Subject: Small delivery robot with a tablet

Hello,

We are a small firm that builds service robots to order, usually one or two at a time for a single hospital. We need a small indoor delivery robot with a tablet. It will carry medicines and samples between wards, ride the lifts by itself, and let staff confirm a delivery on its screen. We expect to build about 20 a year. Every hospital wants its own electronics, so our technicians must be able to reach and change them with ordinary hand tools.

The payload is 5 kg, in carriers that we already have; they are held by four M4 screws on a 75 mm square. Top speed is 1.2 m/s. It must run four hours at an average of 100 W, and ward staff must be able to change the battery. Loaded, it has to climb a 1:12 ramp and stay put there if the power fails. Staff must still be able to roll a dead robot out of the way. Lift sills have gaps of up to 35 mm.

It should stand within 550 x 550 mm, be no taller than 1.6 m, and turn on the spot inside a 900 mm circle. Please aim at 35 kg, so that two people can lift it into a van.

The screen is a 10.1 inch touch monitor with VESA 75 holes. Its middle should be 1,150 to 1,450 mm above the floor, and it should tilt by hand at least 25 degrees each way and stay there. We also want a holder for ward handsets 72 to 84 mm wide.

The robot must notice people and beds all round. Anyone ahead of it or behind it must be able to stop it, through a stop circuit to ISO 13849-1 category 3. Visitors will lean on it, so tell us what push at the top tips it over. It is wiped down daily with disinfectant, and a spill on its top must not reach the electronics.

Regards

---

**A tall screen on a small footprint**

The awkward pair of requirements is a screen at about 1.3 m on a base that turns inside 900 mm. Everything heavy has to go low, and the wheels have to stand well apart.

I settle on two driven wheels near the front and two casters at the tail, under a shell 456 wide and 436 long. Opposite wheel speeds spin it about the middle of the axle, and the tail corners then sweep a radius of 378 mm. The alternative is driven wheels in the middle with casters at both ends, which would resist a forward push better. But with casters 175 mm ahead and behind, the foot of a 1:12 ramp leaves the middle wheels 175 x 0.083 / 2 = 7 mm off the floor. Both drives would need suspension. I keep the axle rigid and accept less margin forwards.

Four wheels on a rigid frame also rock on an uneven floor, so both casters hang on one spring-steel leaf, 400 x 60 x 3, clamped in its middle. With 133 mm free on each side it gives 3 x 206,000 x 135 / 133³ = 35 N/mm. With the robot at rest on the level, a caster carries about 118 N at worst, which bends the leaf 3.4 mm. Even with the wheel swung outward, the stress is 118 x 161 / 90 = 211 MPa, low for spring steel.

The casters' wheels are 75 x 40. At 25 mm wide, one that swings round on a lift's sill could drop into the 35 mm gap. Swung out, the wide wheel reaches 377 mm from the middle of the axle, just inside the tail corners' 378.

The battery, 110 x 220 x 130, runs back from the axle, and the switchgear stands over the leaf. The centre of mass would still sit too near the axle, so a 40 mm steel counterweight of 4.3 kg goes under the tail. It is notched round the floor's air outlets and stays clear of the casters' sweep. I then estimate 40.0 kg in all, with the centre 114 mm behind the axle and 244 mm up. That is about midway between the axle and the casters when these are swung forward (235 mm). More weight in the tail would make it tip backward first.

**Wheels that drive, and hold a ramp when dead**

Loaded, it weighs 440 N. The ramp asks 440 x 0.083 = 36.5 N, rolling about 8 N, and speeding up at 1.4 m/s² another 63 N. That is 107 N x 0.102 m / 2 = 5.5 N m a wheel. At 1.2 m/s a 204 mm tyre turns at 112 rpm.

A motor with an in-line gearbox would suit the torque, but only 63 mm lies between the battery tray and each tyre, and such a unit of 100 W is well over 100 mm long. A direct-drive motor inside the wheel needs none of that room. I choose an outer-rotor motor rated at 7 N m, 20 at peak, with a stator 88 across and 40 long. Its magnet ring is bonded into a turned aluminium drum that also carries the tyre. Two 6003 bearings sit on either side of the tyre's middle. The fixed axle is 42CrMo4, 17 mm thick, with a 9 mm bore for the leads. At the clamp on the payload's side it sees about 150 N x 52 mm = 7.8 N m, or 21 MPa on its flatted section.

A spring-applied brake of 3.2 N m stands between each wheel and its axle block. The pair holds 6.4 N m without power, against 36.5 x 0.102 = 3.7 on the ramp. Behind the hatch each brake has a red lever that releases it by hand and stays down. A switch then keeps the drives off until it is back up.

**A mast that can be wiped**

A slotted aluminium column would be quick to build, but its slots hold dirt and the leads would run outside. I fold the mast from two sheets, 3 and 2 mm, into a box 150 x 40 with the harness inside. Its feet sweep out over the deck and bolt through to a steel crossmember. The hardest fore-and-aft push that the robot stands at the top is about 53 N, backward, with the load on and the casters trailing. That puts 53 x 1.09 = 58 N m into the foot, which the bolts, 116 mm apart, take as 500 N a pair.

The screen sits on a milled arm that is squeezed between two acetal washers. Disc springs press with 800 N, so friction holds 2 x 0.2 x 800 x 8.1 mm = 2.6 N m against about 1.1 from the screen. A pin in an arc slot ends the tilt at 30 degrees each way and so protects the leads, which pass the pivot in a slack loop.

A welded dam makes the mast's steel foot a standpipe round the harness, 37 mm above the deck, and silicone fills the deck window round it. The scanners' leads pass the deck by 25 mm ports, wide enough for moulded plugs, which split grommets then seal. The mast's front foot covers three 10 mm access holes, so it is bedded on a film of the same silicone, which also covers the screw heads in them.

The box has a closed lid, because slots over the speaker would let a spill in. The speaker faces down instead and sounds through slots in the box's floor. A rubber gasket seals the lid's rim, and a rubber ring fills the gap that the lid needs to lift over the stop button's head.

**Stopping and seeing**

There are two stop buttons, one on top of the mast and one on the box in front. Both are struck downward and lie within the wheelbase, so hitting one can't tip the robot. They open a two-channel safety relay, which tells the driver to brake and drops two contactors in series 1 s later. On the level, a stop from 1.2 m/s at 1.4 m/s² takes 0.86 s. Down the ramp, the driver's cap of 3.5 N m a wheel leaves (69 + 8 - 36.5) / 45 = 0.9 m/s²; the spring brakes then finish the stop, after about 1.4 s in all. A welded contactor blocks the reset. Plugging in the charger opens the same circuit.

A 360 degree scanner over the axle sees everything except the 77 degrees or so behind the mast. A 270 degree scanner at the tail covers that.

**Building twenty, and changing one**

Twenty a year, with changes for each hospital, rules out moulds and dies. Panels, trays and the mast are laser-cut 5052 sheet, folded where the shape asks for it and powder coated where they show. The frame is sawn 20 x 20 slotted profile on an 8 mm floor plate. Hub parts are turned, blocks and arm milled, and the scanner pedestal and handset holder printed in nylon. Motors, brakes, casters, battery, converters and scanners are bought.

The hub motors are built aside, then clamped on the floor plate with the counterweight, casters and electronics. The frame comes down over them, then panels, deck and mast. In service, each side shell comes off with four screws and two of the deck's. The battery slides out under the front hatch once two thumb screws and the retainer that they hold are off. The deck is the slow job: the mast must come off and the silicone be cut and renewed. To change the front scanner, the silicone must be picked off its pedestal's three screws, from below through the deck, and renewed afterwards.

**Against the brief**

- Payload of 5 kg on four M4 nuts, 75 mm square: met, though a carrier wider than about 130 mm can foul the rear scanner's plate. Please tell me the size of yours: for wider ones, the nuts or the scanner must move.
- 1.2 m/s and the 1:12 ramp: met on torque. Climbing needs a grip of about 0.2 at a steady speed and 0.7 to start at 1.4 m/s² with the casters trailing. Wet vinyl seldom gives 0.7, so the driver must start more gently on a ramp, to be tested there.
- Four hours at 100 W: met, 25.6 V x 20 Ah = 512 Wh.
- Holding the ramp without power: met by the brakes; the tyres need a grip of about 0.2 here too. Rolling it dead takes an estimated 8 N, to be tested.
- Size: met without the corner feet below, about 460 x 460 with the main switch and swung casters, 1,377 high and 1.42 m with the screen tilted back. It turns in a 757 mm circle. With the feet, footprint and circle must be checked again.
- Mass: missed, 40.0 kg against 35. Most of the excess is the counterweight, which I keep until the corner feet below are worked out; they may make it needless. Could you take out the 5 kg battery before lifting? That leaves 35.0 kg, plus what the changes below add.
- Screen: met, middle at 1,283, 30 degrees each way, VESA 75. Handsets: met, 65 to 94 mm.
- Sills: met forwards on torque, not backwards. Crossed straight, a 35 mm gap lets a caster dip 37.5 - √(37.5² - 17.5²) = 4.3 mm; swung round, its 40 mm wheel bridges the gap. Pulling both casters out from rest takes 191 x 17.5 / 33.2 = 101 N forwards, with rolling 5.6 N m a wheel, and a grip of about 0.4. Backwards it takes about 125 N and a grip of about 0.65, too much to count on, and the driver's cap allows 69 N: the robot must cross sills forwards only, and turn round in the lift.
- Seeing all round: met only for an empty deck and things that reach 345 mm, the front beam's height. A carrier taller than about 70 mm shades part of the rear view, and objects wholly below or above the beams go unseen. Depth cameras high on the mast must cover what beams and carrier leave out; their number and power have to be worked out.
- Stop circuit: laid out for category 3, to be validated. Riding lifts unaided: to be tested.
- Daily disinfectant: to be tested. Spills: to be tested, on the box's lid, on the deck and on the mast's top, where the stand's foot leaves a 10 mm deep well round the screen's leads. The mast's sides are also open for 19 mm under its top plate, where water could follow the leads down; caps, not in the model yet, must close them first.
- Battery change: met without tools, by two thumb screws, two plugs and a strap on the 5 kg pack. Access to the electronics: to be tested. Side shells and rear panel come off with a hex key, but the inner screws of the trays and the motor driver lie about 130 mm in from the floor plate's edge, under the frame. If a key can't reach them, hooks must take their place.

The push that tips it, at 1.36 m with the brakes set, is 390 N x 114 / 1,360 = 33 N forward. It is about 35 N backward with the casters swung forward, and 42 N sideways. The usual test of 15% of the weight would be 59 N, so it fails that, and it must never serve as a support. The turning circle would allow a base 80 mm longer, but that would raise the forward push only to about 45 N, and I keep the shorter one for crowded lifts. It needs fixed feet just off the floor at its corners, 0.15 x 1,360 = 204 mm out from the centre of mass each way, with the load and without, plus an allowance for leaning onto them. That allowance, clearance on ramps and over a lift floor that stops a little high, and the mast's bolts have to be worked out. The brakes slip only at 63 N, because any that slipped below 33 N wouldn't hold the ramp's 36.5 N. Waiting under power, it keeps the brakes off and rolls away from a pull of about 18 N, which helps against slow pulls only.

The model that follows has no corner feet, depth cameras or mast caps yet, and they hold up its release.

design.py (build123d, millimetres) builds the pieces and their assembly, and ends with product, the parts list, where each made piece names the folder of its shop programs. Part 1 of 4:

FILE: design.py
"""Hospital delivery robot with tablet: two hub motors and two casters under a folded shell, a flat mast, a box and a tilting screen.

The origin lies on the floor under the middle of the drive axle. The front faces -Y, and +X is the robot's left.
"""

import math

from build123d import *


SIDES = (1, -1)  # left, right
UP, DOWN, AHEAD, BACK = (0, 0, 1), (0, 0, -1), (0, -1, 0), (0, 1, 0)
MIN_Z = (Align.CENTER, Align.CENTER, Align.MIN)


def polar(r, angle):
    return r * math.cos(math.radians(angle)), r * math.sin(math.radians(angle))


# Fasteners, by thread size
PITCH = {2.5: 0.45, 3: 0.5, 4: 0.7, 5: 0.8, 6: 1}
CLEAR = {2.5: 2.9, 3: 3.4, 4: 4.5, 5: 5.5, 6: 6.6}
SUNK_D = {3: 6.72, 4: 8.96, 5: 11.2}  # ISO 10642 heads
SMALL_KEY = {3: 2, 4: 2.5, 5: 3, 6: 4}  # hexagon sockets of button and countersunk heads
CLINCH_HOLE = {3: 4.2, 4: 5.4}
SUNK_THIN = 4.8  # the hole under a countersunk M4 in 3 mm sheet, wide enough to leave a land
LEAD_IN, RUN_OUT = 0.5, 3  # the chamfer at the mouth of each fit; how far a blind hole is drilled past its thread

# Shell and deck
BASE_W, FRONT_Y, REAR_Y, CORNER_R = 456, -110, 326, 50
MID_Y, HALF_L = (FRONT_Y + REAR_Y) / 2, (REAR_Y - FRONT_Y) / 2
SKIRT_Z, SHELL_TOP, SKIN_T, DECK_T = 98, 266, 1.5, 3
DECK_TOP = SHELL_TOP + DECK_T
PANEL_W, SEAM = 274, 3
SHELL_SCREW_X, SHELL_SCREW_Z = 150, (154, 253)
PANEL_SCREW_X = 125
LEDGE_L, LEDGE_W, RELIEF = 300, 28, 2  # the shell's flange under the deck
DECK_SIDE_SCREWS = [(s * 210, MID_Y + k * 80) for s in SIDES for k in (-1, 1)]
DECK_END_SCREW_X = 62
DECK_WINDOW = (74, 49)  # passes the mast foot and its weld
DECK_ACCESS_D = 10  # lets the pedestal's screws out downward, with the mast in place, once the silicone is picked off their heads
GROMMET_D, GROMMET_FLANGE, PORT_D = 16, 1.5, 25  # a port passes an HDMI, USB or Ethernet plug, and a split grommet then seals it
DECK_PORTS = [(-55, 115), (0, 216)]  # for the front and the rear scanner
PORT_SQUEEZE = 0.6  # how much larger in radius a split grommet is than its port
REAR_LEADS, SCREEN_LEADS = ((-4, 4), (4, 3)), ((6, 4), (0, 4), (-6, 4))  # each lead's offset in its port, and its diameter
LOAD_AT, LOAD_PITCH = (-150, 225), 75  # four nuts on the clear deck, to which the load is screwed or strapped
LOAD_SCREWS = [(LOAD_AT[0] + i * LOAD_PITCH / 2, LOAD_AT[1] + k * LOAD_PITCH / 2) for i in (-1, 1) for k in (-1, 1)]

# Hatch
HINGE_X, HINGE_Z, HINGE_W, LEAF_H, LEAF_T, HINGE_SCREW = 90, 243.5, 40, 16, 2.5, 10
HINGE_SCREWS_X = [s * HINGE_X + k * HINGE_SCREW for s in SIDES for k in (-1, 1)]
HATCH_Z, HATCH_GAP, HATCH_OPENS = 106, 2, 180
HATCH_TAB, HATCH_SLOT = (62, HATCH_Z - SKIRT_Z), (16, 2)  # the finger tab at its lower left corner, and the slot in it
HEADER_Z = HINGE_Z + HATCH_GAP / 2
HEADER_FOLD_W, HEADER_FLANGE_W, HEADER_SCREW_X, HEADER_NOTCH_PLAY = 212, 172, 72, 3

# Frame
FLOOR_Z, FLOOR_T, FLOOR_W = 84, 8, 216
FLOOR_TOP = FLOOR_Z + FLOOR_T
WING_X, WING_Y = 205, (108, 229)
AIR_OUTLET, AIR_OUTLET_AT, AIR_OUTLET_R = (40, 60), (58, 267), 10  # one on each side
PROFILE, SLOT_W, SLOT_LIP, SLOT_DEPTH, CORE_D, CORE_TAP = 20, 6.2, 1.8, 6.5, 4.2, 18  # 20 x 20 profile with 6 mm slots
POST_X, POST_SPAN = (FLOOR_W - PROFILE) / 2, 392
POST_Y = (MID_Y - POST_SPAN / 2, MID_Y + POST_SPAN / 2)
POSTS = [(s * POST_X, y) for y in POST_Y for s in SIDES]
DECK_SUNK = DECK_SIDE_SCREWS + [(s * DECK_END_SCREW_X, POST_Y[0]) for s in SIDES]
PLINTH_SCREWS = [(s * DECK_END_SCREW_X, POST_Y[1]) for s in SIDES]
POST_L, LONG_RAIL_L, CROSS_RAIL_L = SHELL_TOP - FLOOR_TOP, POST_SPAN - PROFILE, 2 * POST_X - PROFILE
CROSSMEMBER_T, CROSSMEMBER_Y = 6, (32, 182)
CROSS_RAIL_Z = SHELL_TOP - PROFILE / 2
LONG_RAIL_Z = CROSS_RAIL_Z - CROSSMEMBER_T
CROSSMEMBER_SCREWS = [(s * POST_X, y) for s in SIDES for y in (45, 169)]
BRACKET_T, BRACKET_H, BRACKET_REACH = 2, 121, 52
BRACKET_Z = sum(SHELL_SCREW_Z) / 2
BRACKET_LOW_Z = 2 * BRACKET_Z - CROSS_RAIL_Z
GUSSET_T, GUSSET_EDGE, GUSSET_NOTCH = 3, 9, (14, -10)  # the notch clears the cross rail and the header
GUSSET_ALONG, GUSSET_DOWN = (24, 48), (20, 38)  # its screws, from the crossing of rail and post
GUSSET_HOLES = [(u, 0) for u in GUSSET_ALONG] + [(0, -v) for v in GUSSET_DOWN]
ARCH_FRONT, ARCH_X, ARCH_TOP, ARCH_FOOT = POST_Y[0] + PROFILE / 2 + 0.5, BASE_W / 2 - 3, SHELL_TOP - 3, (60, 20)  # the wheel guards
ARCH_SCREW_Y, ARCH_FOOT_AT = (-20, 80), (155, 121)

# Hub motor: its own Z runs outward along the axle from the middle of the tyre
TRACK, TYRE_D, TYRE_W, TREAD_BLOCKS = 314, 204, 68, 48
AXLE_Z = TYRE_D / 2
RIM_D, RIM_HALF, LIP_D, LIP_T = 116, 28, 122, 2.5
DISH_D, DISH_Z, CAP_D, CAP_Z = 96, 39, 48, 40.5
DRUM_BORE, DRUM_STEP, DRUM_FLOOR, BOSS_D = 100, 94, 28, 46
DRUM_TROUGH, COVER_TROUGH = (86, 5), (92, 3)  # outer diameter and depth round the bearing boss
COVER_T, SPIGOT_H, COVER_BOSS_Z, COVER_PCD, COVER_SCREWS, COVER_TAP = 4, 3, -22, 108, 6, 10
COVER_SKEW = 10  # one screw stands so many degrees off its pitch, so that the cover and its encoder ring fit one way only
BEARING_ID, BEARING_OD, BEARING_W = 17, 35, 10  # bearing 6003
SHIM_T, SHIM_OD, END_FLOAT = 1, 22, 0.1  # the shim is picked to leave the wheel this float
BEARING_SEAT, SEAT_RELIEF = BEARING_OD - 0.02, (28, 1)  # N7 with retaining compound, as the outer rings turn in aluminium; the recess that clears the inner ring
JOURNAL_D = BEARING_ID - 0.01  # g6: the inner rings stand still, and slide on as the hub is closed
SEAL_OD, SEAL_W, SEAL_Z = 28, 5, -40  # shaft seal 17 x 28 x 5
STACK_L, STATOR_OD, STATOR_ID, SLOTS, POLES, AIR_GAP, HEAD_H = 40, 88, 58, 27, 30, 0.5, 5
STACK_Z = 5  # the middle of the stack
STACK_END = STACK_Z + STACK_L / 2
CARRIER_Z, CUP_D, CARRIER_FLANGE = (-17.4, -1, STACK_END + 1.5), 46, 62  # rim, floor of the cup and back
CARRIER_NOTCH, CARRIER_HOLES = (11, 12), (5, 8, 34)  # lead notch; count, size and circle of the lightening holes
COLLAR_D, SEAT_D, AXLE_AF, FLAT_R, AXLE_BORE, AXLE_BORE_L = 22, 20, 14, 4.5, 9, 70
KEY_W, KEY_L, KEY_DEPTH, KEYWAY_TO, KEY_Z = 6, 14, 3.5, 12.8, 9  # parallel key to DIN 6885
LEAD_SLOT = (9, -20, -5)  # width and ends of the axle's cable slot
PHASE_LEAD, SENSOR_LEAD = (-1.7, 4), (2.2, 2.5)  # each lead's offset in the bore, and its diameter
LEAD_SEAL = (AXLE_BORE + 0.8, 8)
PCB_T, ENCODER_OD, ENCODER_ID, ENCODER_GAP, ENCODER_SCREW_R, ENCODER_SCREW_AT = 1.6, 60, 24, 11, 26, (30, 150, 270)
ENCODER_TAP, ENCODER_PLUG = 6, (18.3, 142)  # the depth of its screws; radius and angle of its plug
TRACK_RING, TRACK_SPIGOT = (38, BOSS_D, 1.2), 0.8  # bore, outside and thickness of the encoder's magnet ring; height of the spigot that centres it
BRAKE_D, BRAKE_L, BRAKE_GAP, BRAKE_BORE, BRAKE_NM = 72, 19, 1, 22, 3.2  # spring-applied brake with a square hub
BRAKE_PCD, BRAKE_TAP, BRAKE_LEAD_R, BRAKE_ROOM = 62, 9, 28, 1.5  # its two screws, its lead, and the room left round it
LEVER_Z, LEVER_T, LEVER_W, LEVER_ROOT, LEVER_PLAY = -42, 2.5, 8, 33.5, 0.2  # the brake's hand release
LEVER_REACH, LEVER_GRIP, LEVER_REST, LEVER_SWING = 95, (14, 10, 8), 5, 30  # its tip lies behind the hatch, just above level, and shows under the skirt while the brake is released
DISC_D, DISC_T, DISC_Z, DISC_PLAY = 60, 3.6, -37, 0.3
SQUARE_AF, SQUARE_D, SQUARE_L = 34, 42, 6  # the cover's boss, which drives the brake's disc
BLOCK_W, BLOCK_L, CAP_L, CAP_T, CLAMP_GAP = 28, 76, 46, 12, 0.5
COVER_FACE = -RIM_HALF - COVER_T
BRAKE_FACE = COVER_FACE - BRAKE_GAP
FLATS_Z = BRAKE_FACE - BRAKE_L
BLOCK_X = TRACK / 2 + FLATS_Z - BLOCK_W / 2
BLOCK_H = AXLE_Z + AXLE_AF / 2 - CLAMP_GAP - FLOOR_TOP
BLOCK_SLOT = (BEARING_ID + 0.1, AXLE_AF - CLAMP_GAP)
BLOCK_SCREWS = [(i * 6, k * 16) for i in (-1, 1) for k in (-1, 1)]
DOWEL_D, DOWEL_L, DOWEL_Y = 4, 16, 25
DOWEL_PRESS, DOWEL_SLIP = DOWEL_D - 0.02, DOWEL_D + 0.03
DOWEL_SLOT = (6, DOWEL_D + 0.06, 9)  # length, width and depth: it takes the rear dowel, 1 mm off its pitch either way
AXLE_END, AXLE_TIP = FLATS_Z - BLOCK_W - 1, DRUM_FLOOR + BEARING_W
RATED_NM, PEAK_NM, TOP_SPEED = 7, 20, 1200  # each wheel; mm a second
YOKE_D, TOOTH_W, SHOE_T = 66, 4, 2
SPIGOT_D = DRUM_BORE - 0.1
CARRIER_BORE, CARRIER_SEAT = SEAT_D - 0.04, STATOR_ID - 0.06
CARRIER_HOLE_AT = [90 + (k + 1) * 360 / (CARRIER_HOLES[0] + 1) for k in range(CARRIER_HOLES[0])]
COVER_SCREW_AT = [polar(COVER_PCD / 2, k * 360 / COVER_SCREWS + COVER_SKEW * (k == 3)) for k in range(COVER_SCREWS)]

# The hub motor's turned outlines, as (diameter, height)
LIP_Z, DRUM_RECESS = RIM_HALF + LIP_T, AXLE_TIP + SEAT_RELIEF[1]
DRUM_RIM = [(RIM_D - 2, -RIM_HALF), (RIM_D, 1 - RIM_HALF), (RIM_D, RIM_HALF), (LIP_D, RIM_HALF)]
DRUM_DISH = [(CAP_D, CAP_Z), (CAP_D, DISH_Z), (DISH_D, DISH_Z), (RIM_D - 2, LIP_Z), (LIP_D, LIP_Z)]
DRUM_INSIDE = [
    (DRUM_BORE + 2 * LEAD_IN, -RIM_HALF), (DRUM_BORE, LEAD_IN - RIM_HALF), (DRUM_BORE, STACK_END), (DRUM_STEP, STACK_END), (DRUM_STEP, DRUM_FLOOR),
    (BEARING_SEAT + 2 * LEAD_IN, DRUM_FLOOR), (BEARING_SEAT, DRUM_FLOOR + LEAD_IN), (BEARING_SEAT, AXLE_TIP), (SEAT_RELIEF[0], AXLE_TIP)]
COVER_TOP, SPIGOT_Z, COVER_SEAT_Z = COVER_BOSS_Z + TRACK_SPIGOT, SPIGOT_H - RIM_HALF, COVER_BOSS_Z - BEARING_W
COVER_OUTSIDE = [(SQUARE_D - 2 * LEAD_IN, SEAL_Z), (SQUARE_D, SEAL_Z + LEAD_IN), (SQUARE_D, BRAKE_FACE), (SQUARE_D + 2 * BRAKE_GAP, COVER_FACE), (LIP_D, COVER_FACE)]
COVER_SPIGOT = [
    (TRACK_RING[0] - 0.1, COVER_TOP), (TRACK_RING[0] - 0.1, COVER_BOSS_Z), (BOSS_D, COVER_BOSS_Z), (BOSS_D, SPIGOT_Z),
    (SPIGOT_D - 2 * LEAD_IN, SPIGOT_Z), (SPIGOT_D, SPIGOT_Z - LEAD_IN), (SPIGOT_D, -RIM_HALF), (LIP_D, -RIM_HALF)]
COVER_SEAT = [(BEARING_SEAT + 2 * LEAD_IN, COVER_TOP), (BEARING_SEAT, COVER_TOP - LEAD_IN), (BEARING_SEAT, COVER_SEAT_Z), (SEAL_OD, COVER_SEAT_Z)]
COVER_MOUTH = [(SEAL_OD + 2 * LEAD_IN, SEAL_Z), (SEAL_OD, SEAL_Z + LEAD_IN)]
NOSE_Z, SHOULDER_Z = AXLE_TIP - 1, DRUM_FLOOR - END_FLOAT - SHIM_T
AXLE_NOSE = [
    (JOURNAL_D - 2 * LEAD_IN, NOSE_Z), (JOURNAL_D, NOSE_Z - LEAD_IN), (JOURNAL_D, SHOULDER_Z), (SEAT_D - LEAD_IN, SHOULDER_Z), (SEAT_D, SHOULDER_Z - 2 * LEAD_IN),
    (SEAT_D, CARRIER_Z[1]), (COLLAR_D, CARRIER_Z[1])]
AXLE_SHANK = [(JOURNAL_D - 2, AXLE_END), (JOURNAL_D, AXLE_END + 2), (JOURNAL_D, COVER_BOSS_Z), (COLLAR_D, COVER_BOSS_Z)]
CUP_RIM, CUP_FLOOR, CARRIER_BACK = CARRIER_Z
CARRIER_OUTSIDE = [(CARRIER_SEAT - 2 * LEAD_IN, CUP_RIM), (CARRIER_SEAT, CUP_RIM + LEAD_IN), (CARRIER_SEAT, STACK_END), (CARRIER_FLANGE, STACK_END), (CARRIER_FLANGE, CARRIER_BACK)]
CARRIER_INSIDE = [(CUP_D, CUP_RIM), (CUP_D, CUP_FLOOR), (CARRIER_BORE + 2 * LEAD_IN, CUP_FLOOR), (CARRIER_BORE, CUP_FLOOR + LEAD_IN), (CARRIER_BORE, CARRIER_BACK)]

# Casters
CASTER_X, CASTER_Y, CASTER_D, CASTER_W, CASTER_H, TRAIL, SWIVEL = 163, 263, 75, 40, 100, 28, 27  # the wheels are wider than a lift sill's gap of 35
CASTER_PLATE, CASTER_HOLES, CASTER_T = (70, 58), (55, 42), 2.5
RACE_D, CROWN_Z, FORK_GAP = 48, 91, 44
SPRING_L, SPRING_W, SPRING_T = 400, 60, 3  # the leaf spring that carries both casters
SADDLE_L, CLAMP_T, CLAMP_PITCH = 60, 8, (26, 40)  # the seat and the plate between which its middle is clamped
SADDLE_T, SPRING_TOP = CASTER_H - FLOOR_TOP, CASTER_H + SPRING_T
CLAMP_TOP = SPRING_TOP + CLAMP_T
CASTER_BOLTS = [(s * CASTER_X + i * CASTER_HOLES[0] / 2, CASTER_Y + k * CASTER_HOLES[1] / 2) for s in SIDES for i in (-1, 1) for k in (-1, 1)]
SPRING_SCREWS = [(i * CLAMP_PITCH[0] / 2, CASTER_Y + k * CLAMP_PITCH[1] / 2) for i in (-1, 1) for k in (-1, 1)]

# Counterweight: under the tail, between the casters' sweeps and round the air outlets
WEIGHT, WEIGHT_Y, WEIGHT_CORNER = (170, 114, 40), AIR_OUTLET_AT[1], 5
WEIGHT_Z = FLOOR_Z - WEIGHT[2]
WEIGHT_SCREWS, WEIGHT_TAP = [(s * 52, 224) for s in SIDES], 12  # they keep it on while the leaf's screws are out
WEIGHT_DOWELS, WEIGHT_SOCKET = [(s * 25, POST_Y[1]) for s in SIDES], (DOWEL_D + 0.4, 10)  # diameter and depth of their holes
WEIGHT_CLEAR = 7  # for the leaf's M6 screws, ISO 273 coarse

# Battery
VOLTS, BATTERY, BATTERY_Y, TRAY_T = 25.6, (110, 220, 130), 0, 3
BATTERY_Z = FLOOR_TOP + TRAY_T
STRAP_W, STRAP_Z, STRAP_REACH, STRAP_T, STRAP_ROOM = 20, (42, 118), 28, 2, 3  # the pack's carrying strap
TRAY_FRONT = POST_Y[0] - PROFILE / 2  # level with the floor plate's edge, so that the pack meets no step
TRAY_WALL, TRAY_WALL_Y, TRAY_NOSE_W, TRAY_BACK_W, TRAY_PLAY, TRAY_SIDE_PLAY = 25, -30, 100, 80, 1, 2
TRAY_FLARE, FLARE_L, FLARE_Z = 20, 18, 12  # the walls' tips lead the pack in: angle, length and lower edge
TRAY_SCREWS = [(s * 35, y) for s in SIDES for y in (-70, 30, 185)]
RETAINER_T, RETAINER_W, RETAINER_FOOT, RETAINER_SLOT, LIP_L = 3, 64, 48, 8, 22
FOAM_T, CUSHION_T, CUSHION_H, CUSHION_Z = 3, 2, 30, 23
RETAINER_SCREWS = [(s * 22, -37) for s in SIDES]
POWER_PLUG_X, CHARGE_PLUG_X, PLUG_Z, PLUG_L = -39, 39, 200, 14

# Electronics
BAY_X, BAY_Y = 134, 172  # the middle of each side bay
SHELF, SHELF_T, STANDOFF_H, STANDOFF_PITCH, DEVICE_PITCH = (142, 120), 2, 80, (128, 100), 100
SHELF_Z = FLOOR_TOP + STANDOFF_H
SHELF_TOP = SHELF_Z + SHELF_T
STANDOFFS = [(s * BAY_X + i * STANDOFF_PITCH[0] / 2, BAY_Y + k * STANDOFF_PITCH[1] / 2) for s in SIDES for i in (-1, 1) for k in (-1, 1)]
DEVICE_HOLES = [(i * DEVICE_PITCH / 2, k * DEVICE_PITCH / 2) for i in (-1, 1) for k in (-1, 1)]
EAR_T = 2  # mounting ears of the bought units
COMPUTER, DRIVER, DRIVER_HOLES = (112, 117, 51), (123, 83, 25), (113, 70)
DRIVER_SCREWS = [(BAY_X + i * DRIVER_HOLES[0] / 2, BAY_Y + k * DRIVER_HOLES[1] / 2) for i in (-1, 1) for k in (-1, 1)]
CONVERTER, CONVERTER_HOLES, CONVERTER_X = (36, 64, 22), 76, [-BAY_X + k * 39 for k in (-1, 0, 1)]
CONVERTER_SCREWS = [(x, BAY_Y + k * CONVERTER_HOLES / 2) for x in CONVERTER_X for k in (-1, 1)]
IMU, IMU_AT, IMU_HOLES = (24, 30, 14), (84, -58), 35
IMU_SCREWS = [(IMU_AT[0] + i * IMU_HOLES / 2, IMU_AT[1]) for i in (-1, 1)]
BOARD, BOARD_CORNER, BOARD_LIFT = 112, 3, 10
BOARD_Z = SHELF_TOP + BOARD_LIFT
BOARD_INLET, XT60_PITCH = (40, -42), 7.2  # sockets on the distribution board
BOARD_OUTLETS = [(-39 + 13 * k, 40) for k in range(7)]
POWER_PLATE, POWER_PLATE_PITCH = (252, 58, 3), (44, 20)  # on the leaf clamp: it keeps the switchgear's weight over the casters
POWER_TOP = CLAMP_TOP + POWER_PLATE[2]
POWER_PLATE_SCREWS = [(i * POWER_PLATE_PITCH[0] / 2, CASTER_Y + k * POWER_PLATE_PITCH[1] / 2) for i in (-1, 1) for k in (-1, 1)]
RAIL_L, RAIL_W, RAIL_H, RAIL_X = POWER_PLATE[1], 35, 7.5, POWER_PLATE_PITCH[0] / 2  # top-hat rail to EN 60715, fore and aft
RAIL_TOP = POWER_TOP + RAIL_H
RELAY, INTERLOCK, END_CLAMP = (22.5, 99, 120), (14, 80, 94), (8, 44, 30)  # along the rail, across it and high; the relay's size covers both a Phoenix PSR and a Pilz PNOZ s5
RELAY_Y = CASTER_Y - INTERLOCK[0] / 2
INTERLOCK_Y = CASTER_Y + RELAY[0] / 2
END_CLAMP_Y = [CASTER_Y + k * (RELAY[0] + INTERLOCK[0] + END_CLAMP[0]) / 2 for k in (-1, 1)]
CONTACTOR_D, CONTACTOR_H, CONTACTOR_BASE, CONTACTOR_X = 40, 50, 46, (-102, -54)  # two sealed contactors in series
CONTACTOR_HOLES, CONTACTOR_STUDS, CONTACTOR_PLUG_Y = [(-18, -18), (18, 18)], (18, 5, 10), -12  # pitch, thread and height of its studs; the socket of its coil and mirror contact
PRECHARGE, PRECHARGE_HOLES, PRECHARGE_X, PRECHARGE_PORTS = (44, 34, 20), 44, 102, [(-13, 6), (8, 6), (-2, -10)]  # in, out and minus
POWER_UNIT_SCREWS = [(x + u, CASTER_Y + v) for x in CONTACTOR_X for u, v in CONTACTOR_HOLES] + [(PRECHARGE_X, CASTER_Y + k * PRECHARGE_HOLES / 2) for k in (-1, 1)]
MINUS_BLOCK, MINUS_HOLES, MINUS_AT, MINUS_PORTS = (24, 44, 20), 56, (-88, 73), [(0, 15 * k) for k in (-1, 0, 1)]  # on the floor plate, beside the battery
MINUS_SCREWS = [(MINUS_AT[0], MINUS_AT[1] + k * MINUS_HOLES / 2) for k in (-1, 1)]
FUSE, FUSE_HOLES, FUSE_STUDS, FUSE_Y, FUSE_Z = (24, 44, 20), 56, 28, -50, 191  # a holder on each wheel guard, behind the hatch
FUSE_SCREW_Z = [FUSE_Z + k * FUSE_HOLES / 2 for k in (-1, 1)]
RESET_X, SOCKET_X, CONTROLS_Z = 10, 60, 222  # on the rear panel
SWITCH, SWITCH_AT, SWITCH_HOLES, SWITCH_NECK, SWITCH_HOLE = (60, 60, 40), (-50, 208), 48, 36, 36.5  # the battery isolator's body, and the four screws that keep it from turning
SWITCH_STUDS, SWITCH_TAP = (28, 8, 16), 8  # pitch, thread and length of its two studs
SWITCH_SCREWS = [(i * SWITCH_HOLES / 2, k * SWITCH_HOLES / 2) for i in (-1, 1) for k in (-1, 1)]
BUSH_D, BUSH_HOLE, BUSH_L = 22, 22.3, 26  # 22 mm panel devices to IEC 60947-5-1
FAN, FAN_T, FAN_HOLES, FAN_BORE, FAN_Z, FILTER_T, GUARD_T = 60, 15, 50, 56, 140, 5, 2
SOCKET_H = 6  # how far a unit's socket stands out
COMPUTER_PORTS = [(-42 + 21 * i, z) for z in (12, 30) for i in range(5)]
DRIVER_PORTS = [(-40 + 16 * k, 28) for k in range(6)] + [(40, 13 - 15 * k) for k in range(4)]  # along its rear and its outer edge, where fingers reach
CONVERTER_PORTS, ROUTER_PORTS, SPEAKER_PORTS = [(-8, 22), (8, 22)], [(15, 12), (28, 16)], [(-18, 22), (-5, 22)]

# Holes of the floor plate
FLOOR_CLEAR = [(s * BLOCK_X + x, y) for s in SIDES for x, y in BLOCK_SCREWS]
ARCH_FEET = [(s * ARCH_FOOT_AT[0], ARCH_FOOT_AT[1]) for s in SIDES]
FLOOR_DOWELS = [(s * BLOCK_X, k * DOWEL_Y) for s in SIDES for k in (-1, 1)]
FLOOR_TAPS = TRAY_SCREWS + RETAINER_SCREWS + STANDOFFS + DRIVER_SCREWS + CONVERTER_SCREWS + IMU_SCREWS + MINUS_SCREWS + ARCH_FEET

# Mast
MAST_W, MAST_Y, MAST_DEPTH, MAST_TOP, MAST_T, MAST_COVER_T = 150, 95, 40, 1190, 3, 2
MAST_BACK = MAST_Y + MAST_DEPTH
MAST_SEAM_Y, MAST_SEAM, MAST_ROOM = 118, 1, MAST_DEPTH - MAST_T - MAST_COVER_T
TOE_Y, TOE_R, HEEL_Y, HEEL_R = -42, 24, 178, 16  # the two feet and their inner radii
TOP_PLATE_Y, TOP_R, TOP_CORNER = 227, 15, 15
MAST_SIDE_Z = (DECK_TOP + MAST_T + TOE_R + 4, MAST_TOP - MAST_T - TOP_R - 4)  # where the side flanges start and end
MAST_SCREWS = [(s * 50, z) for z in (641, 741, 941, 1141) for s in SIDES]
TOE_SCREWS = [(s * 42, -26) for s in SIDES]
MAST_BOLTS = [(s * 55, y) for y in (50, 166) for s in SIDES]
FOOT_W, FOOT_H, FOOT_T, FOOT_PLAY = 60, 200, 5, 2
DAM_H, DAM_T = 40, 2  # the plate that closes the foot's open side, 37 above the deck
FOOT_Y = MAST_Y + MAST_T + FOOT_PLAY
TAB_L, TAB_H, TAB_Y, TAB_PLAY = 16, 5, 111, 0.4  # the foot's tabs locate it for welding
RISE_SLOT, BOLT_SLOT = 2.5, 2  # how much longer than wide the slots are that take up the scatter of bends and weld
FOOT_SCREWS = [(s * 12, z) for z in (330, 440) for s in SIDES]
HARNESS_WINDOW, HARNESS_Y = (40, 24), 114
HARNESS_X, BUTTON_LANE_Y, COMB_SLOT, COMB_GRIP = 14, 123, 3.6, 0.4  # where the leads cross the window, and the comb that grips them
LANE_Y = [HARNESS_Y + 5 * k - 7 for k in range(4)]
BUTTON_AT, BUTTON_LEAD_Z = (-45, 203), 1148  # both stop buttons are struck downward, inside the wheelbase, so that they can't tip the robot
FRONT_BUTTON_AT, FRONT_BUTTON_ROOM = (-78, 64), 40  # on the box, in sight and reach from ahead; the lid lifts over its head

# Box and cradle
BOX_W, BOX_L, BOX_Z, BOX_H, BOX_T, LID_T = 250, 150, 981, 64, 1.5, 2
BOX_FLANGE = 19
BOX_CORNER_GAP = 0.2  # the corners are left unwelded, and the coat fills them
BOX_SCREWS = [(s * 50, z) for z in (1006, 1030) for s in SIDES]
BOX_PORT_Z, BOX_PORT_D = 1016, 24
LID_SCREWS = [(s * 113, y) for s in SIDES for y in (-35, 75)]
LID_GASKET, BUTTON_SEAL = (1, 10, 80), (29.6, 40.4)  # the gasket's thickness, front rim and opening; bore and outside of the ring round the front stop button
LID_Z = BOX_Z + BOX_H + LID_GASKET[0]
SPEAKER_MOUTH = 42  # it opens downward, through the device bracket
TIE_SCREWS = [(s * 40, 70) for s in SIDES]  # through the lid into the device bracket
CHASSIS_W, CHASSIS_L, CHASSIS_FLANGE, CHASSIS_T, CHASSIS_LIFT = 200, 130, 50, 2, 987  # the box's device bracket
CHASSIS_H = BOX_Z + BOX_H - CHASSIS_LIFT
ROUTER, ROUTER_AT, SPEAKER, SPEAKER_AT = (74, 83, 25), (-46, 4), (52, 52, 30), (53, 4)
BOX_DEVICE_SCREWS = [(at[0] + i * (size[0] / 2 + 5), at[1]) for at, size in ((ROUTER_AT, ROUTER), (SPEAKER_AT, SPEAKER)) for i in (-1, 1)]
CRADLE, CRADLE_Z, JAW_W, JAW_H, JAW_REACH = (56, 18, 140), 841, 104, 48, 33
CRADLE_SCREW, CRADLE_WALL = 44, 3
LEDGE, LEDGE_LIP = (40, 5), 12  # width and thickness; the height of its lip
JAW_GRIP, JAW_TRAVEL, JAW_LIP, JAW_PLAY = 64, 18, 3, 0.3  # the jaws take handsets from 65 to 94 wide
TONGUE, TONGUE_Z = (54, 12, 20), 12  # each jaw's slide in the cradle
ANVIL_X, ANVIL = 18, (6, 14)  # the post in each tongue's window, on which its spring bears
JAW_SPRING_D, JAW_WIRE, JAW_COILS, JAW_FREE, JAW_FITTED = 10, 0.8, 12, 52, 40  # 4.6 N shut, 11.5 N wide open
JAW_SPRING_Y = -JAW_PLAY - TONGUE[1] / 2

# Scanners
PEDESTAL_D, PEDESTAL_H, PEDESTAL_WALL = 68, 42, 3
PEDESTAL_Z = DECK_TOP + MAST_T
PEDESTAL_SCREW_R, LIDAR_SCREW_R = 27, 18
PEDESTAL_SCREWS = [polar(PEDESTAL_SCREW_R, a) for a in (90, 210, 330)]
LIDAR_SCREWS = [polar(LIDAR_SCREW_R, a) for a in (0, 120, 240)]
LIDAR_D, LIDAR_H, LIDAR_BASE_H = 76, 41, 19
LIDAR_Z = PEDESTAL_Z + PEDESTAL_H
INLINE_PLUG = ((32, 31, 309), (72, 31, 286))
INLINE_L, DATA_PLUG_L, POWER_PLUG_L, PLUG_SEAM = math.dist(*INLINE_PLUG), 42, 50, 1.5
SCANNER, SCANNER_Y, HOOD = (60, 60, 40), 285, (47, 35, 46)
HOOD_PLATE, HOOD_SCREW_PITCH, SCANNER_RECESS = 3, 48, (4, 20, 8)  # the window's base and its screw heads; the mounting recess low in each side
PLINTH = (170, 60, 12)
SCANNER_Z, SCANNER_SCREW_X = DECK_TOP + PLINTH[2], 20

# Screen and stand
SCREEN, SCREEN_Y, SCREEN_Z = (250, 16, 160), 14, 1283
PANEL, PANEL_RISE = (222, 125), 7
CASE_SEAM, BEZEL_DEPTH = 0.6, 6  # the width and depth of the seams in the bought cases; where the screen's bezel meets its back
HUMP = (180, 10, 110)
VESA, VESA_PLATE, VESA_T, HEAD_SCREW = 75, 95, 3, 10  # VESA MIS-D 75
SCREEN_BACK = SCREEN_Y + SCREEN[1] + HUMP[1]
SCREEN_PORTS = [(-58, 30), (-68, 30), (-78, 30), (-78, 44)]
CAMERA, CAMERA_X = (30, 20, 14), -96
STAND, STAND_Y, STAND_R = (140, 73, 10), 105, 20
STAND_TOP = MAST_TOP + STAND[2]
STAND_SCREWS = [(s * x, y) for x, y in ((62, 124), (32, 166)) for s in SIDES]
STAND_PORT_D, STAND_PORT_AT = 30, (-40, 126)  # passes the screen's leads
PIVOT_Y, PIVOT_Z, TILT = 142, 1226, 30
ARM_W, ARM_T, ARM_SLOPE, ARM_HEAD, ARM_TAIL = 24, 16, 45, 36, 24
LUG_T, LUG_R, LUG_SCREW, LUG_TAP, ARM_TAP = 10, 20, 11, 10, 11
PIVOT_D, PIVOT_HEAD, PIVOT_THREAD, FRICTION_D, FRICTION_T = 8, (14, 2), 17, 22, 1
CHEEK_T, PIVOT_AF, PIVOT_FLAT_L = 6, 6.5, 6  # two flats on the pin key the cheek
CHEEK_HOLE = (PIVOT_D, PIVOT_AF + 0.06)
DISC_SPRING, DISC_CONE = (6.2, 12.5, 0.7), 0.17  # DIN 2093 A 12.5; what is left of its 0.3 cone when the wing nut is set
STACK_H, WING_NUT_H = 2 * (2 * DISC_SPRING[2] + DISC_CONE), 9.5
STOP_R, STOP_SLOT = 14.5, (4.4, 5)  # the stop pin's radius; width and depth of its slot
CHEEK_X = ARM_W / 2 + FRICTION_T
LUG_X = -CHEEK_X
LUG_H = PIVOT_Z - STAND_TOP
LUG_SCREWS = [(LUG_X - LUG_T / 2, PIVOT_Y + k * LUG_SCREW) for k in (-1, 1)]
ARM_REACH, ARM_RISE = PIVOT_Y - SCREEN_BACK - VESA_T, SCREEN_Z - PIVOT_Z
STOP_SWEEP = TILT - math.degrees((STOP_SLOT[0] - DOWEL_D) / 2 / STOP_R)
PIVOT_PRESS, PIVOT_RUN, NECK_D, NECK_L = PIVOT_D + 0.04, PIVOT_D - 0.06, 4.6, 2
PIVOT_SHANK = LUG_T + 2 * CHEEK_X + CHEEK_T - NECK_L
PIVOT_TIP = PIVOT_SHANK + PIVOT_THREAD
PIVOT_OUTLINE = [
    (NECK_D, PIVOT_TIP), (6, PIVOT_TIP - 0.7), (6, PIVOT_SHANK), (PIVOT_RUN - 2 * LEAD_IN, PIVOT_SHANK), (PIVOT_RUN, PIVOT_SHANK - LEAD_IN), (PIVOT_RUN, LUG_T),
    (PIVOT_PRESS, LUG_T - LEAD_IN), (PIVOT_PRESS, 0), (PIVOT_HEAD[0], 0), (PIVOT_HEAD[0], -PIVOT_HEAD[1])]


# ---------------------------------------------------------------- helpers


def outline(plane, corners):
    """A face on the plane through corners (u, v) or (u, v, radius)."""
    face = Face(Wire.make_polygon([(c[0], c[1], 0) for c in corners]))
    for u, v, radius in (c for c in corners if len(c) > 2):
        face = face.fillet_2d(radius, [min(face.vertices(), key=lambda p: math.hypot(p.X - u, p.Y - v))])
    return plane * (face if face.normal_at().Z > 0 else -face)


def half_section(corners):
    """The face that is revolved about Z, through corners (diameter, height)."""
    return outline(Plane.XZ, [(d / 2, z) for d, z in corners])


def folded(plane, path, t):
    """The section of a sheet with square bends. path is one of its faces, with (u, v, inner radius) at each bend; the metal lies to its left."""
    ways = [Vector(b[0] - a[0], b[1] - a[1]).normalized() for a, b in zip(path, path[1:])]
    near, far = [], []
    for k, (u, v, *radius) in enumerate(path):
        before, after = ways[max(k - 1, 0)], ways[min(k, len(ways) - 1)]
        across = (before + after if radius else before) * t
        left = before.cross(after).Z > 0
        near.append((u, v, *(r + t * left for r in radius)))
        far.append((u - across.Y, v + across.X, *(r + t * (not left) for r in radius)))
    return outline(plane, near + far[::-1])


def mirrored(half):
    """Corners that are symmetric about u = 0, from those of the half at +u."""
    return half + [(-c[0], *c[1:]) for c in half[::-1]]


def on(point, way=UP):
    """The place of a screw, nut or pin whose own +Z points that way."""
    return Plane(origin=point, z_dir=way).location


# ---------------------------------------------------------------- frame


def profile_corners():
    """The outline of the 20 x 20 profile, slot by slot."""
    edge, lip, floor = PROFILE / 2, PROFILE / 2 - SLOT_LIP, PROFILE / 2 - SLOT_DEPTH
    side = mirrored([(edge - 1, edge), (SLOT_W / 2, edge), (SLOT_W / 2, lip), (5.5, lip), (5.5, 6.6), (2.4, floor)])
    return [p for c, s in ((1, 0), (0, 1), (-1, 0), (0, -1)) for p in [(u * c - v * s, u * s + v * c) for u, v in side]]


def make_post():
    with BuildPart() as post:
        extrude(outline(Plane.XY, profile_corners()), POST_L)
        Cylinder(CORE_D / 2, POST_L, align=MIN_Z, mode=Mode.SUBTRACT)
        Cylinder(2.5, CORE_TAP, align=MIN_Z, mode=Mode.SUBTRACT)
        with Locations(on((0, 0, CROSS_RAIL_Z - FLOOR_TOP), (1, 0, 0))):
            Hole(CLEAR[5] / 2)
    return post.part


def make_long_rail():
    with BuildPart() as bar:
        extrude(outline(Plane.XY, profile_corners()), LONG_RAIL_L)
        Cylinder(CORE_D / 2, LONG_RAIL_L, align=MIN_Z, mode=Mode.SUBTRACT)
    return bar.part


def make_cross_rail():
    with BuildPart() as bar:
        extrude(outline(Plane.XY, profile_corners()), CROSS_RAIL_L)
        Cylinder(CORE_D / 2, CROSS_RAIL_L, align=MIN_Z, mode=Mode.SUBTRACT)
        with Locations((0, 0, 0), (0, 0, CROSS_RAIL_L - CORE_TAP)):
            Cylinder(2.5, CORE_TAP, align=MIN_Z, mode=Mode.SUBTRACT)
    return bar.part


def make_corner_gusset():
    """Ties a long rail to its post with two screws in each; X runs along the rail and Y up."""
    edge, (notch_u, notch_v) = GUSSET_EDGE, GUSSET_NOTCH
    reach, low = GUSSET_ALONG[-1] + edge, -GUSSET_DOWN[-1] - edge
    with BuildPart() as gusset:
        extrude(outline(Plane.XY, [(-edge, low, 3), (edge, low, 3), (reach, -edge, 3), (reach, edge, 3), (notch_u, edge, 3), (notch_u, notch_v, 3), (-edge, notch_v, 3)]), GUSSET_T)
        with Locations(*GUSSET_HOLES):
            Hole(CLEAR[5] / 2)
    return gusset.part


def make_floor_plate():
    half, front, rear = FLOOR_W / 2, POST_Y[0] - PROFILE / 2, POST_Y[1] + PROFILE / 2
    notch_x, notch_y = BLOCK_X + BLOCK_W / 2 - BRAKE_GAP, BRAKE_D / 2 + 2 * BRAKE_ROOM  # clears the brake
    side = [(half, front, 2), (half, -notch_y, 1), (notch_x, -notch_y, 2), (notch_x, notch_y, 2), (half, notch_y, 1),
            (half, WING_Y[0], 8), (WING_X, WING_Y[0], 5), (WING_X, WING_Y[1], 5), (half, WING_Y[1], 8), (half, rear, 2)]
    with BuildPart() as plate:
        extrude(outline(Plane.XY, mirrored(side)), FLOOR_T)
        with BuildSketch():
            with Locations(*[(s * AIR_OUTLET_AT[0], AIR_OUTLET_AT[1]) for s in SIDES]):
                RectangleRounded(*AIR_OUTLET, AIR_OUTLET_R)
        extrude(amount=FLOOR_T, mode=Mode.SUBTRACT)
        for d, spots in ((CLEAR[6], FLOOR_CLEAR + SPRING_SCREWS + WEIGHT_SCREWS), (DOWEL_PRESS, FLOOR_DOWELS + WEIGHT_DOWELS), (4, FLOOR_TAPS)):
            with Locations(*spots):
                Hole(d / 2)
        with Locations(*[on((x, y, 0), DOWN) for x, y in POSTS]):
            CounterSinkHole(CLEAR[5] / 2, SUNK_D[5] / 2, counter_sink_angle=90)
    return plate.part


def make_left_wheel_guard():
    """Walls the tyre off from the battery and from the bay behind it, and carries a fuse holder."""
    wall, back = FLOOR_W / 2 + SKIN_T, WING_Y[0]
    with BuildPart() as guard:
        extrude(folded(Plane.XY.offset(FLOOR_TOP), [(wall, ARCH_FRONT), (wall, back, SKIN_T), (ARCH_X, back)], SKIN_T), ARCH_TOP - FLOOR_TOP)
        with BuildSketch(Plane.YZ):
            with Locations((0, FLOOR_TOP)):
                SlotCenterToCenter(2 * (AXLE_Z - FLOOR_TOP), BRAKE_D + 2 * BRAKE_ROOM, rotation=90)
        extrude(amount=wall, mode=Mode.SUBTRACT)
        with Locations((ARCH_FOOT_AT[0], back, FLOOR_TOP)):
            Box(ARCH_FOOT[0] + 2 * RELIEF, 10, 8, mode=Mode.SUBTRACT)
        extrude(folded(Plane.YZ.offset(ARCH_FOOT_AT[0]), [(back, FLOOR_TOP + 6), (back, FLOOR_TOP, SKIN_T), (back + ARCH_FOOT[1], FLOOR_TOP)], SKIN_T), ARCH_FOOT[0] / 2, both=True)
        with Locations((*ARCH_FOOT_AT, FLOOR_TOP + SKIN_T)):
            Hole(CLEAR[4] / 2, SKIN_T)
        for d, spots in ((CLEAR[4], [(y, LONG_RAIL_Z) for y in ARCH_SCREW_Y]), (CLINCH_HOLE[4], [(FUSE_Y, z) for z in FUSE_SCREW_Z])):
            with Locations(*[on((wall, y, z), (1, 0, 0)) for y, z in spots]):
                Hole(d / 2, SKIN_T)
    return guard.part


def make_right_wheel_guard():
    with BuildPart() as guard:
        add(make_left_wheel_guard())
        mirror(about=Plane.YZ, mode=Mode.REPLACE)
    return guard.part


def make_shell_bracket():
    """An angle at each post: the side shell screws to it, and the hatch or the rear panel lies on it."""
    face = POST_SPAN / 2 - HALF_L + SKIN_T
    with BuildPart() as bracket:
        extrude(folded(Plane.XY, [(0, PROFILE / 2), (0, face, BRACKET_T), (BRACKET_REACH, face)], BRACKET_T), BRACKET_H / 2, both=True)
        with Locations(*[on((0, 0, k * (CROSS_RAIL_Z - BRACKET_Z)), (1, 0, 0)) for k in (-1, 1)]):
            Hole(CLEAR[5] / 2)
        with Locations(*[on((x - FLOOR_W / 2, face, z - BRACKET_Z), AHEAD) for x in (PANEL_SCREW_X, SHELL_SCREW_X) for z in SHELL_SCREW_Z]):
            Hole(CLINCH_HOLE[4] / 2)
    return bracket.part


def make_axle_block():
    """The front dowel locates it in a reamed hole; the rear one only clocks it, in a slot."""
    with BuildPart() as block:
        with BuildSketch():
            RectangleRounded(BLOCK_W, BLOCK_L, 2)
        extrude(amount=BLOCK_H)
        with Locations((0, 0, BLOCK_H - BLOCK_SLOT[1])):
            Box(BLOCK_W, *BLOCK_SLOT, align=MIN_Z, mode=Mode.SUBTRACT)
        chamfer([e for e in block.edges().filter_by(Axis.X).group_by(Axis.Z)[-1] if abs(e.center().Y) < BLOCK_SLOT[0]], LEAD_IN)
        with Locations(*BLOCK_SCREWS):
            Hole(CLEAR[6] / 2)
        with BuildSketch():
            with Locations((0, DOWEL_Y)):
                SlotOverall(*DOWEL_SLOT[:2], rotation=90)
        extrude(amount=DOWEL_SLOT[2], mode=Mode.SUBTRACT)
        chamfer(block.faces().sort_by(Axis.Z)[0].inner_wires().sort_by(Axis.Y)[-1].edges(), LEAD_IN)
        with Locations(on((0, -DOWEL_Y, 0), DOWN)):
            CounterSinkHole(DOWEL_SLIP / 2, DOWEL_SLIP / 2 + LEAD_IN, counter_sink_angle=90)
        with Locations(*[on((0, k * BRAKE_PCD / 2, AXLE_Z - FLOOR_TOP), (1, 0, 0)) for k in (-1, 1)]):
            Hole(CLEAR[4] / 2)
    return block.part


def make_axle_cap():
    with BuildPart() as cap:
        with BuildSketch():
            RectangleRounded(BLOCK_W, CAP_L, 2)
            with Locations(*BLOCK_SCREWS):
                Circle(3, mode=Mode.SUBTRACT)
        extrude(amount=CAP_T)
    return cap.part

def make_caster_leaf():
    """Clamped in its middle, it gives 35 N/mm at each caster, so that all four wheels stay on a twisted floor."""
    # It is drawn flat; the robot's weight lifts its ends by 2
    with BuildPart() as leaf:
        with BuildSketch():
            RectangleRounded(SPRING_L, SPRING_W, 6)
            with Locations(*[(x, y - CASTER_Y) for x, y in CASTER_BOLTS + SPRING_SCREWS]):
                Circle(CLEAR[6] / 2, mode=Mode.SUBTRACT)
        extrude(amount=SPRING_T)
    return leaf.part


def make_leaf_seat():
    with BuildPart() as seat:
        with BuildSketch():
            RectangleRounded(SADDLE_L, SPRING_W, 3)
            with GridLocations(*CLAMP_PITCH, 2, 2):
                Circle(CLEAR[6] / 2, mode=Mode.SUBTRACT)
        extrude(amount=SADDLE_T)
    return seat.part


def make_leaf_clamp():
    """Tapped for the leaf's four screws; it also carries the power plate."""
    with BuildPart() as clamp:
        with BuildSketch():
            RectangleRounded(SADDLE_L, SPRING_W, 3)
            with GridLocations(*CLAMP_PITCH, 2, 2):
                Circle(3, mode=Mode.SUBTRACT)
            with GridLocations(*POWER_PLATE_PITCH, 2, 2):
                Circle(2, mode=Mode.SUBTRACT)
        extrude(amount=CLAMP_T)
    return clamp.part


def make_counterweight():
    """Backs the caster leaf's seat from below, and brings the centre of mass midway between the axle and the casters when these are swung forward."""
    width, length, t = WEIGHT
    with BuildPart() as weight:
        with BuildSketch():
            Rectangle(width, length)
            with GridLocations(2 * AIR_OUTLET_AT[0] + AIR_OUTLET[0], 0, 2, 1):
                RectangleRounded(2 * AIR_OUTLET[0], AIR_OUTLET[1], AIR_OUTLET_R, mode=Mode.SUBTRACT)
            fillet(vertices().group_by(Axis.X)[0] + vertices().group_by(Axis.X)[-1], WEIGHT_CORNER)
        extrude(amount=t)
        with Locations(*[(x, y - WEIGHT_Y) for x, y in SPRING_SCREWS]):
            Hole(WEIGHT_CLEAR / 2)
        with Locations(*[(x, y - WEIGHT_Y, t) for x, y in WEIGHT_SCREWS]):
            Hole(3, WEIGHT_TAP)
            Hole((6 - PITCH[6]) / 2, WEIGHT_TAP + RUN_OUT)
        with Locations(*[(x, y - WEIGHT_Y, t) for x, y in WEIGHT_DOWELS]):
            CounterSinkHole(WEIGHT_SOCKET[0] / 2, WEIGHT_SOCKET[0] / 2 + LEAD_IN, WEIGHT_SOCKET[1], counter_sink_angle=90)
            with Locations(on((0, 0, -WEIGHT_SOCKET[1]), DOWN)):
                Cone(WEIGHT_SOCKET[0] / 2, 0, 0.3 * WEIGHT_SOCKET[0], align=MIN_Z, mode=Mode.SUBTRACT)  # the drill's point
    return weight.part


def make_mast_crossmember():
    with BuildPart() as plate:
        with BuildSketch():
            with Locations((0, sum(CROSSMEMBER_Y) / 2)):
                RectangleRounded(FLOOR_W, CROSSMEMBER_Y[1] - CROSSMEMBER_Y[0], 5)
            with Locations((0, HARNESS_Y)):
                RectangleRounded(*HARNESS_WINDOW, 5, mode=Mode.SUBTRACT)
            with Locations(DECK_PORTS[0]):
                Circle(PORT_D / 2 + 1, mode=Mode.SUBTRACT)
            with Locations(*[(s * (FOOT_W - FOOT_T) / 2, TAB_Y) for s in SIDES]):
                Rectangle(FOOT_T + TAB_PLAY, TAB_L + TAB_PLAY, mode=Mode.SUBTRACT)
            with Locations(*MAST_BOLTS):
                Circle(3, mode=Mode.SUBTRACT)
        extrude(amount=CROSSMEMBER_T)
        with Locations(*[(x, y, CROSSMEMBER_T) for x, y in CROSSMEMBER_SCREWS]):
            CounterSinkHole(CLEAR[5] / 2, SUNK_D[5] / 2, counter_sink_angle=90)
    return plate.part


def make_mast_foot():
    """A steel channel, tabbed into the crossmember and welded, that stands inside the mast and guides its harness."""
    half, depth = FOOT_W / 2, MAST_ROOM - FOOT_PLAY
    with BuildPart() as foot:
        extrude(folded(Plane.XY, mirrored([(half, -depth), (half, 0, FOOT_T)]), FOOT_T), FOOT_H)
        with Locations(*[(s * (half - FOOT_T / 2), TAB_Y - MAST_BACK + MAST_COVER_T, -TAB_H) for s in SIDES]):
            Box(FOOT_T, TAB_L, TAB_H, align=MIN_Z)
        with Locations(*[on((x, 0, z - SHELL_TOP), BACK) for x, z in FOOT_SCREWS]):
            Hole(2.5)
    return foot.part


def make_foot_dam():
    """Seal-welded between the foot's flanges: it makes the foot a standpipe round the harness window, so that a spill on the deck can't run in."""
    with BuildPart() as dam:
        Box(FOOT_W - 2 * FOOT_T, DAM_H, DAM_T, align=(Align.CENTER, Align.MIN, Align.MIN))
    return dam.part


def make_foot_sealant():
    """Fills the deck's window round the mast foot, struck off flush, so that no sump is left."""
    with BuildPart() as bead:
        with BuildSketch():
            with Locations((0, MAST_Y + MAST_T + MAST_ROOM / 2)):
                RectangleRounded(*DECK_WINDOW, 4)
            add(outline(Plane.XY, mirrored([(FOOT_W / 2, FOOT_Y), (FOOT_W / 2, MAST_BACK - MAST_COVER_T, 2 * FOOT_T)])), mode=Mode.SUBTRACT)
        extrude(amount=DECK_T)
    return bead.part


def make_harness_comb():
    """Rubber, pushed into the harness window: it grips the mast's leads and keeps them off the steel."""
    with BuildPart() as comb:
        with BuildSketch():
            RectangleRounded(HARNESS_WINDOW[0] + COMB_GRIP, HARNESS_WINDOW[1] + COMB_GRIP, 5)
            for x, y, way in [(s * HARNESS_X, LANE_Y[-1], -1) for s in SIDES] + [(0, BUTTON_LANE_Y, 1)]:
                with Locations((x, y - HARNESS_Y + way * HARNESS_WINDOW[1] / 2)):
                    SlotCenterToCenter(HARNESS_WINDOW[1], COMB_SLOT, rotation=90, mode=Mode.SUBTRACT)
        extrude(amount=CROSSMEMBER_T)
    return comb.part


# ---------------------------------------------------------------- hub motor


def make_hub_drum():
    """The rim: it carries the tyre outside, and the magnet ring and the outer bearing inside."""
    with BuildPart() as drum:
        revolve(half_section(DRUM_RIM + DRUM_DISH[::-1] + [(0, CAP_Z), (0, DRUM_RECESS), (SEAT_RELIEF[0], DRUM_RECESS)] + DRUM_INSIDE[::-1]), Axis.Z)
        with BuildSketch(Plane.XY.offset(DRUM_FLOOR)):
            Circle(DRUM_TROUGH[0] / 2)
            Circle(BOSS_D / 2, mode=Mode.SUBTRACT)
        extrude(amount=DRUM_TROUGH[1], mode=Mode.SUBTRACT)
        with Locations(*[on((x, y, -RIM_HALF), DOWN) for x, y in COVER_SCREW_AT]):
            Hole(2, COVER_TAP)
            Hole((4 - PITCH[4]) / 2, COVER_TAP + RUN_OUT)
    return drum.part


def make_hub_cover():
    """Closes the drum on a spigot and a film of sealant, keeps the tyre on, carries the inner bearing and the seal, and drives the brake."""
    with BuildPart() as cover:
        revolve(half_section(COVER_OUTSIDE + COVER_SPIGOT[::-1] + COVER_SEAT + COVER_MOUTH[::-1]), Axis.Z)
        with BuildSketch(Plane.XY.offset(SPIGOT_Z)):
            Circle(COVER_TROUGH[0] / 2)
            Circle(BOSS_D / 2, mode=Mode.SUBTRACT)
        extrude(amount=-COVER_TROUGH[1], mode=Mode.SUBTRACT)
        with BuildSketch(Plane.XY.offset(SEAL_Z)):
            Circle(SQUARE_D)
            Rectangle(SQUARE_AF, SQUARE_AF, mode=Mode.SUBTRACT)
        extrude(amount=SQUARE_L, mode=Mode.SUBTRACT)
        with Locations(*[on((x, y, COVER_FACE), DOWN) for x, y in COVER_SCREW_AT]):
            CounterSinkHole(CLEAR[4] / 2, SUNK_D[4] / 2, counter_sink_angle=90)
    return cover.part


def make_axle():
    """Fixed and hollow: the leads come in by its bore and leave by a slot under the stator."""
    with BuildPart() as axle:
        revolve(half_section([(0, NOSE_Z)] + AXLE_NOSE + AXLE_SHANK[::-1] + [(0, AXLE_END)]), Axis.Z)
        with Locations((0, 0, AXLE_END)):
            Cylinder(AXLE_BORE / 2, AXLE_BORE_L, align=MIN_Z, mode=Mode.SUBTRACT)
        with Locations((0, 0, AXLE_END + AXLE_BORE_L)):
            Cone(AXLE_BORE / 2, 0, 0.3 * AXLE_BORE, align=MIN_Z, mode=Mode.SUBTRACT)  # the drill's point
        with BuildSketch(Plane.XZ):
            with Locations(*[(s * (AXLE_AF / 2 + FLAT_R), AXLE_END) for s in SIDES]):
                SlotCenterToCenter(2 * (FLATS_Z - AXLE_END), 2 * FLAT_R, rotation=90)  # the two flats
        extrude(amount=BEARING_ID / 2, both=True, mode=Mode.SUBTRACT)
        with BuildSketch(Plane.XZ):
            with Locations((0, sum(LEAD_SLOT[1:]) / 2)):
                SlotOverall(LEAD_SLOT[2] - LEAD_SLOT[1], LEAD_SLOT[0], rotation=90)
        extrude(amount=-COLLAR_D, mode=Mode.SUBTRACT)
        with BuildSketch(Plane.XZ.offset(KEY_DEPTH - SEAT_D / 2)):
            with Locations((0, KEY_Z)):
                SlotOverall(KEY_L, KEY_W, rotation=90)
        extrude(amount=-KEY_W, mode=Mode.SUBTRACT)
    return axle.part


def make_stator_carrier():
    """Pressed and keyed on the axle; the stator is bonded on its rim, and the encoder board closes its cup."""
    rim, floor, back = CARRIER_Z
    with BuildPart() as carrier:
        revolve(half_section(CARRIER_OUTSIDE + CARRIER_INSIDE[::-1]), Axis.Z)
        with Locations((0, KEYWAY_TO / 2, floor)):
            Box(KEY_W, KEYWAY_TO, back - floor, align=MIN_Z, mode=Mode.SUBTRACT)
        with Locations((0, CUP_D / 2, rim)):
            Box(CARRIER_NOTCH[0], 16, CARRIER_NOTCH[1], align=MIN_Z, mode=Mode.SUBTRACT)
        with Locations(*[polar(CARRIER_HOLES[2] / 2, a) for a in CARRIER_HOLE_AT]):
            Hole(CARRIER_HOLES[1] / 2)
        with Locations(*[(*polar(ENCODER_SCREW_R, a), rim) for a in ENCODER_SCREW_AT]):
            Cylinder(1.25, ENCODER_TAP, align=MIN_Z, mode=Mode.SUBTRACT)
            Cylinder((2.5 - PITCH[2.5]) / 2, ENCODER_TAP + RUN_OUT, align=MIN_Z, mode=Mode.SUBTRACT)
    return carrier.part


def make_encoder_board():
    """A ring, open where the phase leads pass."""
    with BuildPart() as board:
        with BuildSketch():
            Circle(ENCODER_OD / 2)
            Circle(ENCODER_ID / 2, mode=Mode.SUBTRACT)
            Rectangle(ENCODER_GAP, ENCODER_OD, align=(Align.CENTER, Align.MIN), mode=Mode.SUBTRACT)
            with Locations(*[polar(ENCODER_SCREW_R, a) for a in ENCODER_SCREW_AT]):
                Circle(1.35, mode=Mode.SUBTRACT)
        extrude(amount=PCB_T)
    return board.part


def stator_section():
    with BuildSketch() as section:
        Circle(STATOR_OD / 2)
        Circle(STATOR_OD / 2 - SHOE_T, mode=Mode.SUBTRACT)
        with PolarLocations(STATOR_OD / 2, SLOTS, 180 / SLOTS):
            Rectangle(3 * SHOE_T, 2, mode=Mode.SUBTRACT)
        Circle(YOKE_D / 2)
        with PolarLocations((YOKE_D + STATOR_OD - 2 * SHOE_T) / 4, SLOTS):
            Rectangle((STATOR_OD - YOKE_D) / 2, TOOTH_W)
        Circle(STATOR_ID / 2, mode=Mode.SUBTRACT)
    return section.sketch


def make_stator_core():
    with BuildPart() as core:
        extrude(stator_section(), STACK_L / 2, both=True)
        chamfer(core.edges().filter_by(GeomType.CIRCLE).group_by(SortBy.RADIUS)[0], LEAD_IN)
    return core.part


def make_stator_winding():
    """A coil round each tooth, the ring that connects them, and the block where the three phases end."""
    inner, outer, low = YOKE_D / 2 + 0.5, STATOR_OD / 2 - SHOE_T - 0.5, -STACK_L / 2 - HEAD_H
    with BuildPart() as winding:
        with BuildSketch(*[Plane(Rot(0, 0, k * 360 / SLOTS) * Plane.YZ.offset(inner).location) for k in range(SLOTS)]):
            RectangleRounded(7.4, STACK_L + 2 * HEAD_H - 1, 3)
            Rectangle(TOOTH_W, STACK_L, mode=Mode.SUBTRACT)
        extrude(amount=outer - inner)
        with BuildSketch(Plane.XY.offset(low)):
            Circle(inner + 1.5)
            Circle(inner - 1.5, mode=Mode.SUBTRACT)
        extrude(amount=3)
        extrude(outline(Plane.YZ, [(24, low), (inner, low), (inner, low + 3), (28, low + 3), (28, low + 13.5), (24, low + 13.5)]), 4, both=True)
    return winding.part


def make_rotor():
    """A steel ring with its magnets."""
    magnet_r = STATOR_OD / 2 + AIR_GAP
    with BuildPart() as rotor:
        with BuildSketch():
            Circle(DRUM_BORE / 2 - 0.03)
            Circle(magnet_r, mode=Mode.SUBTRACT)
            with PolarLocations(magnet_r, POLES):
                Rectangle(5, 0.8, mode=Mode.SUBTRACT)
        extrude(amount=STACK_L / 2, both=True)
        chamfer(rotor.edges().filter_by(GeomType.CIRCLE).group_by(SortBy.RADIUS)[-1], LEAD_IN)
    return rotor.part
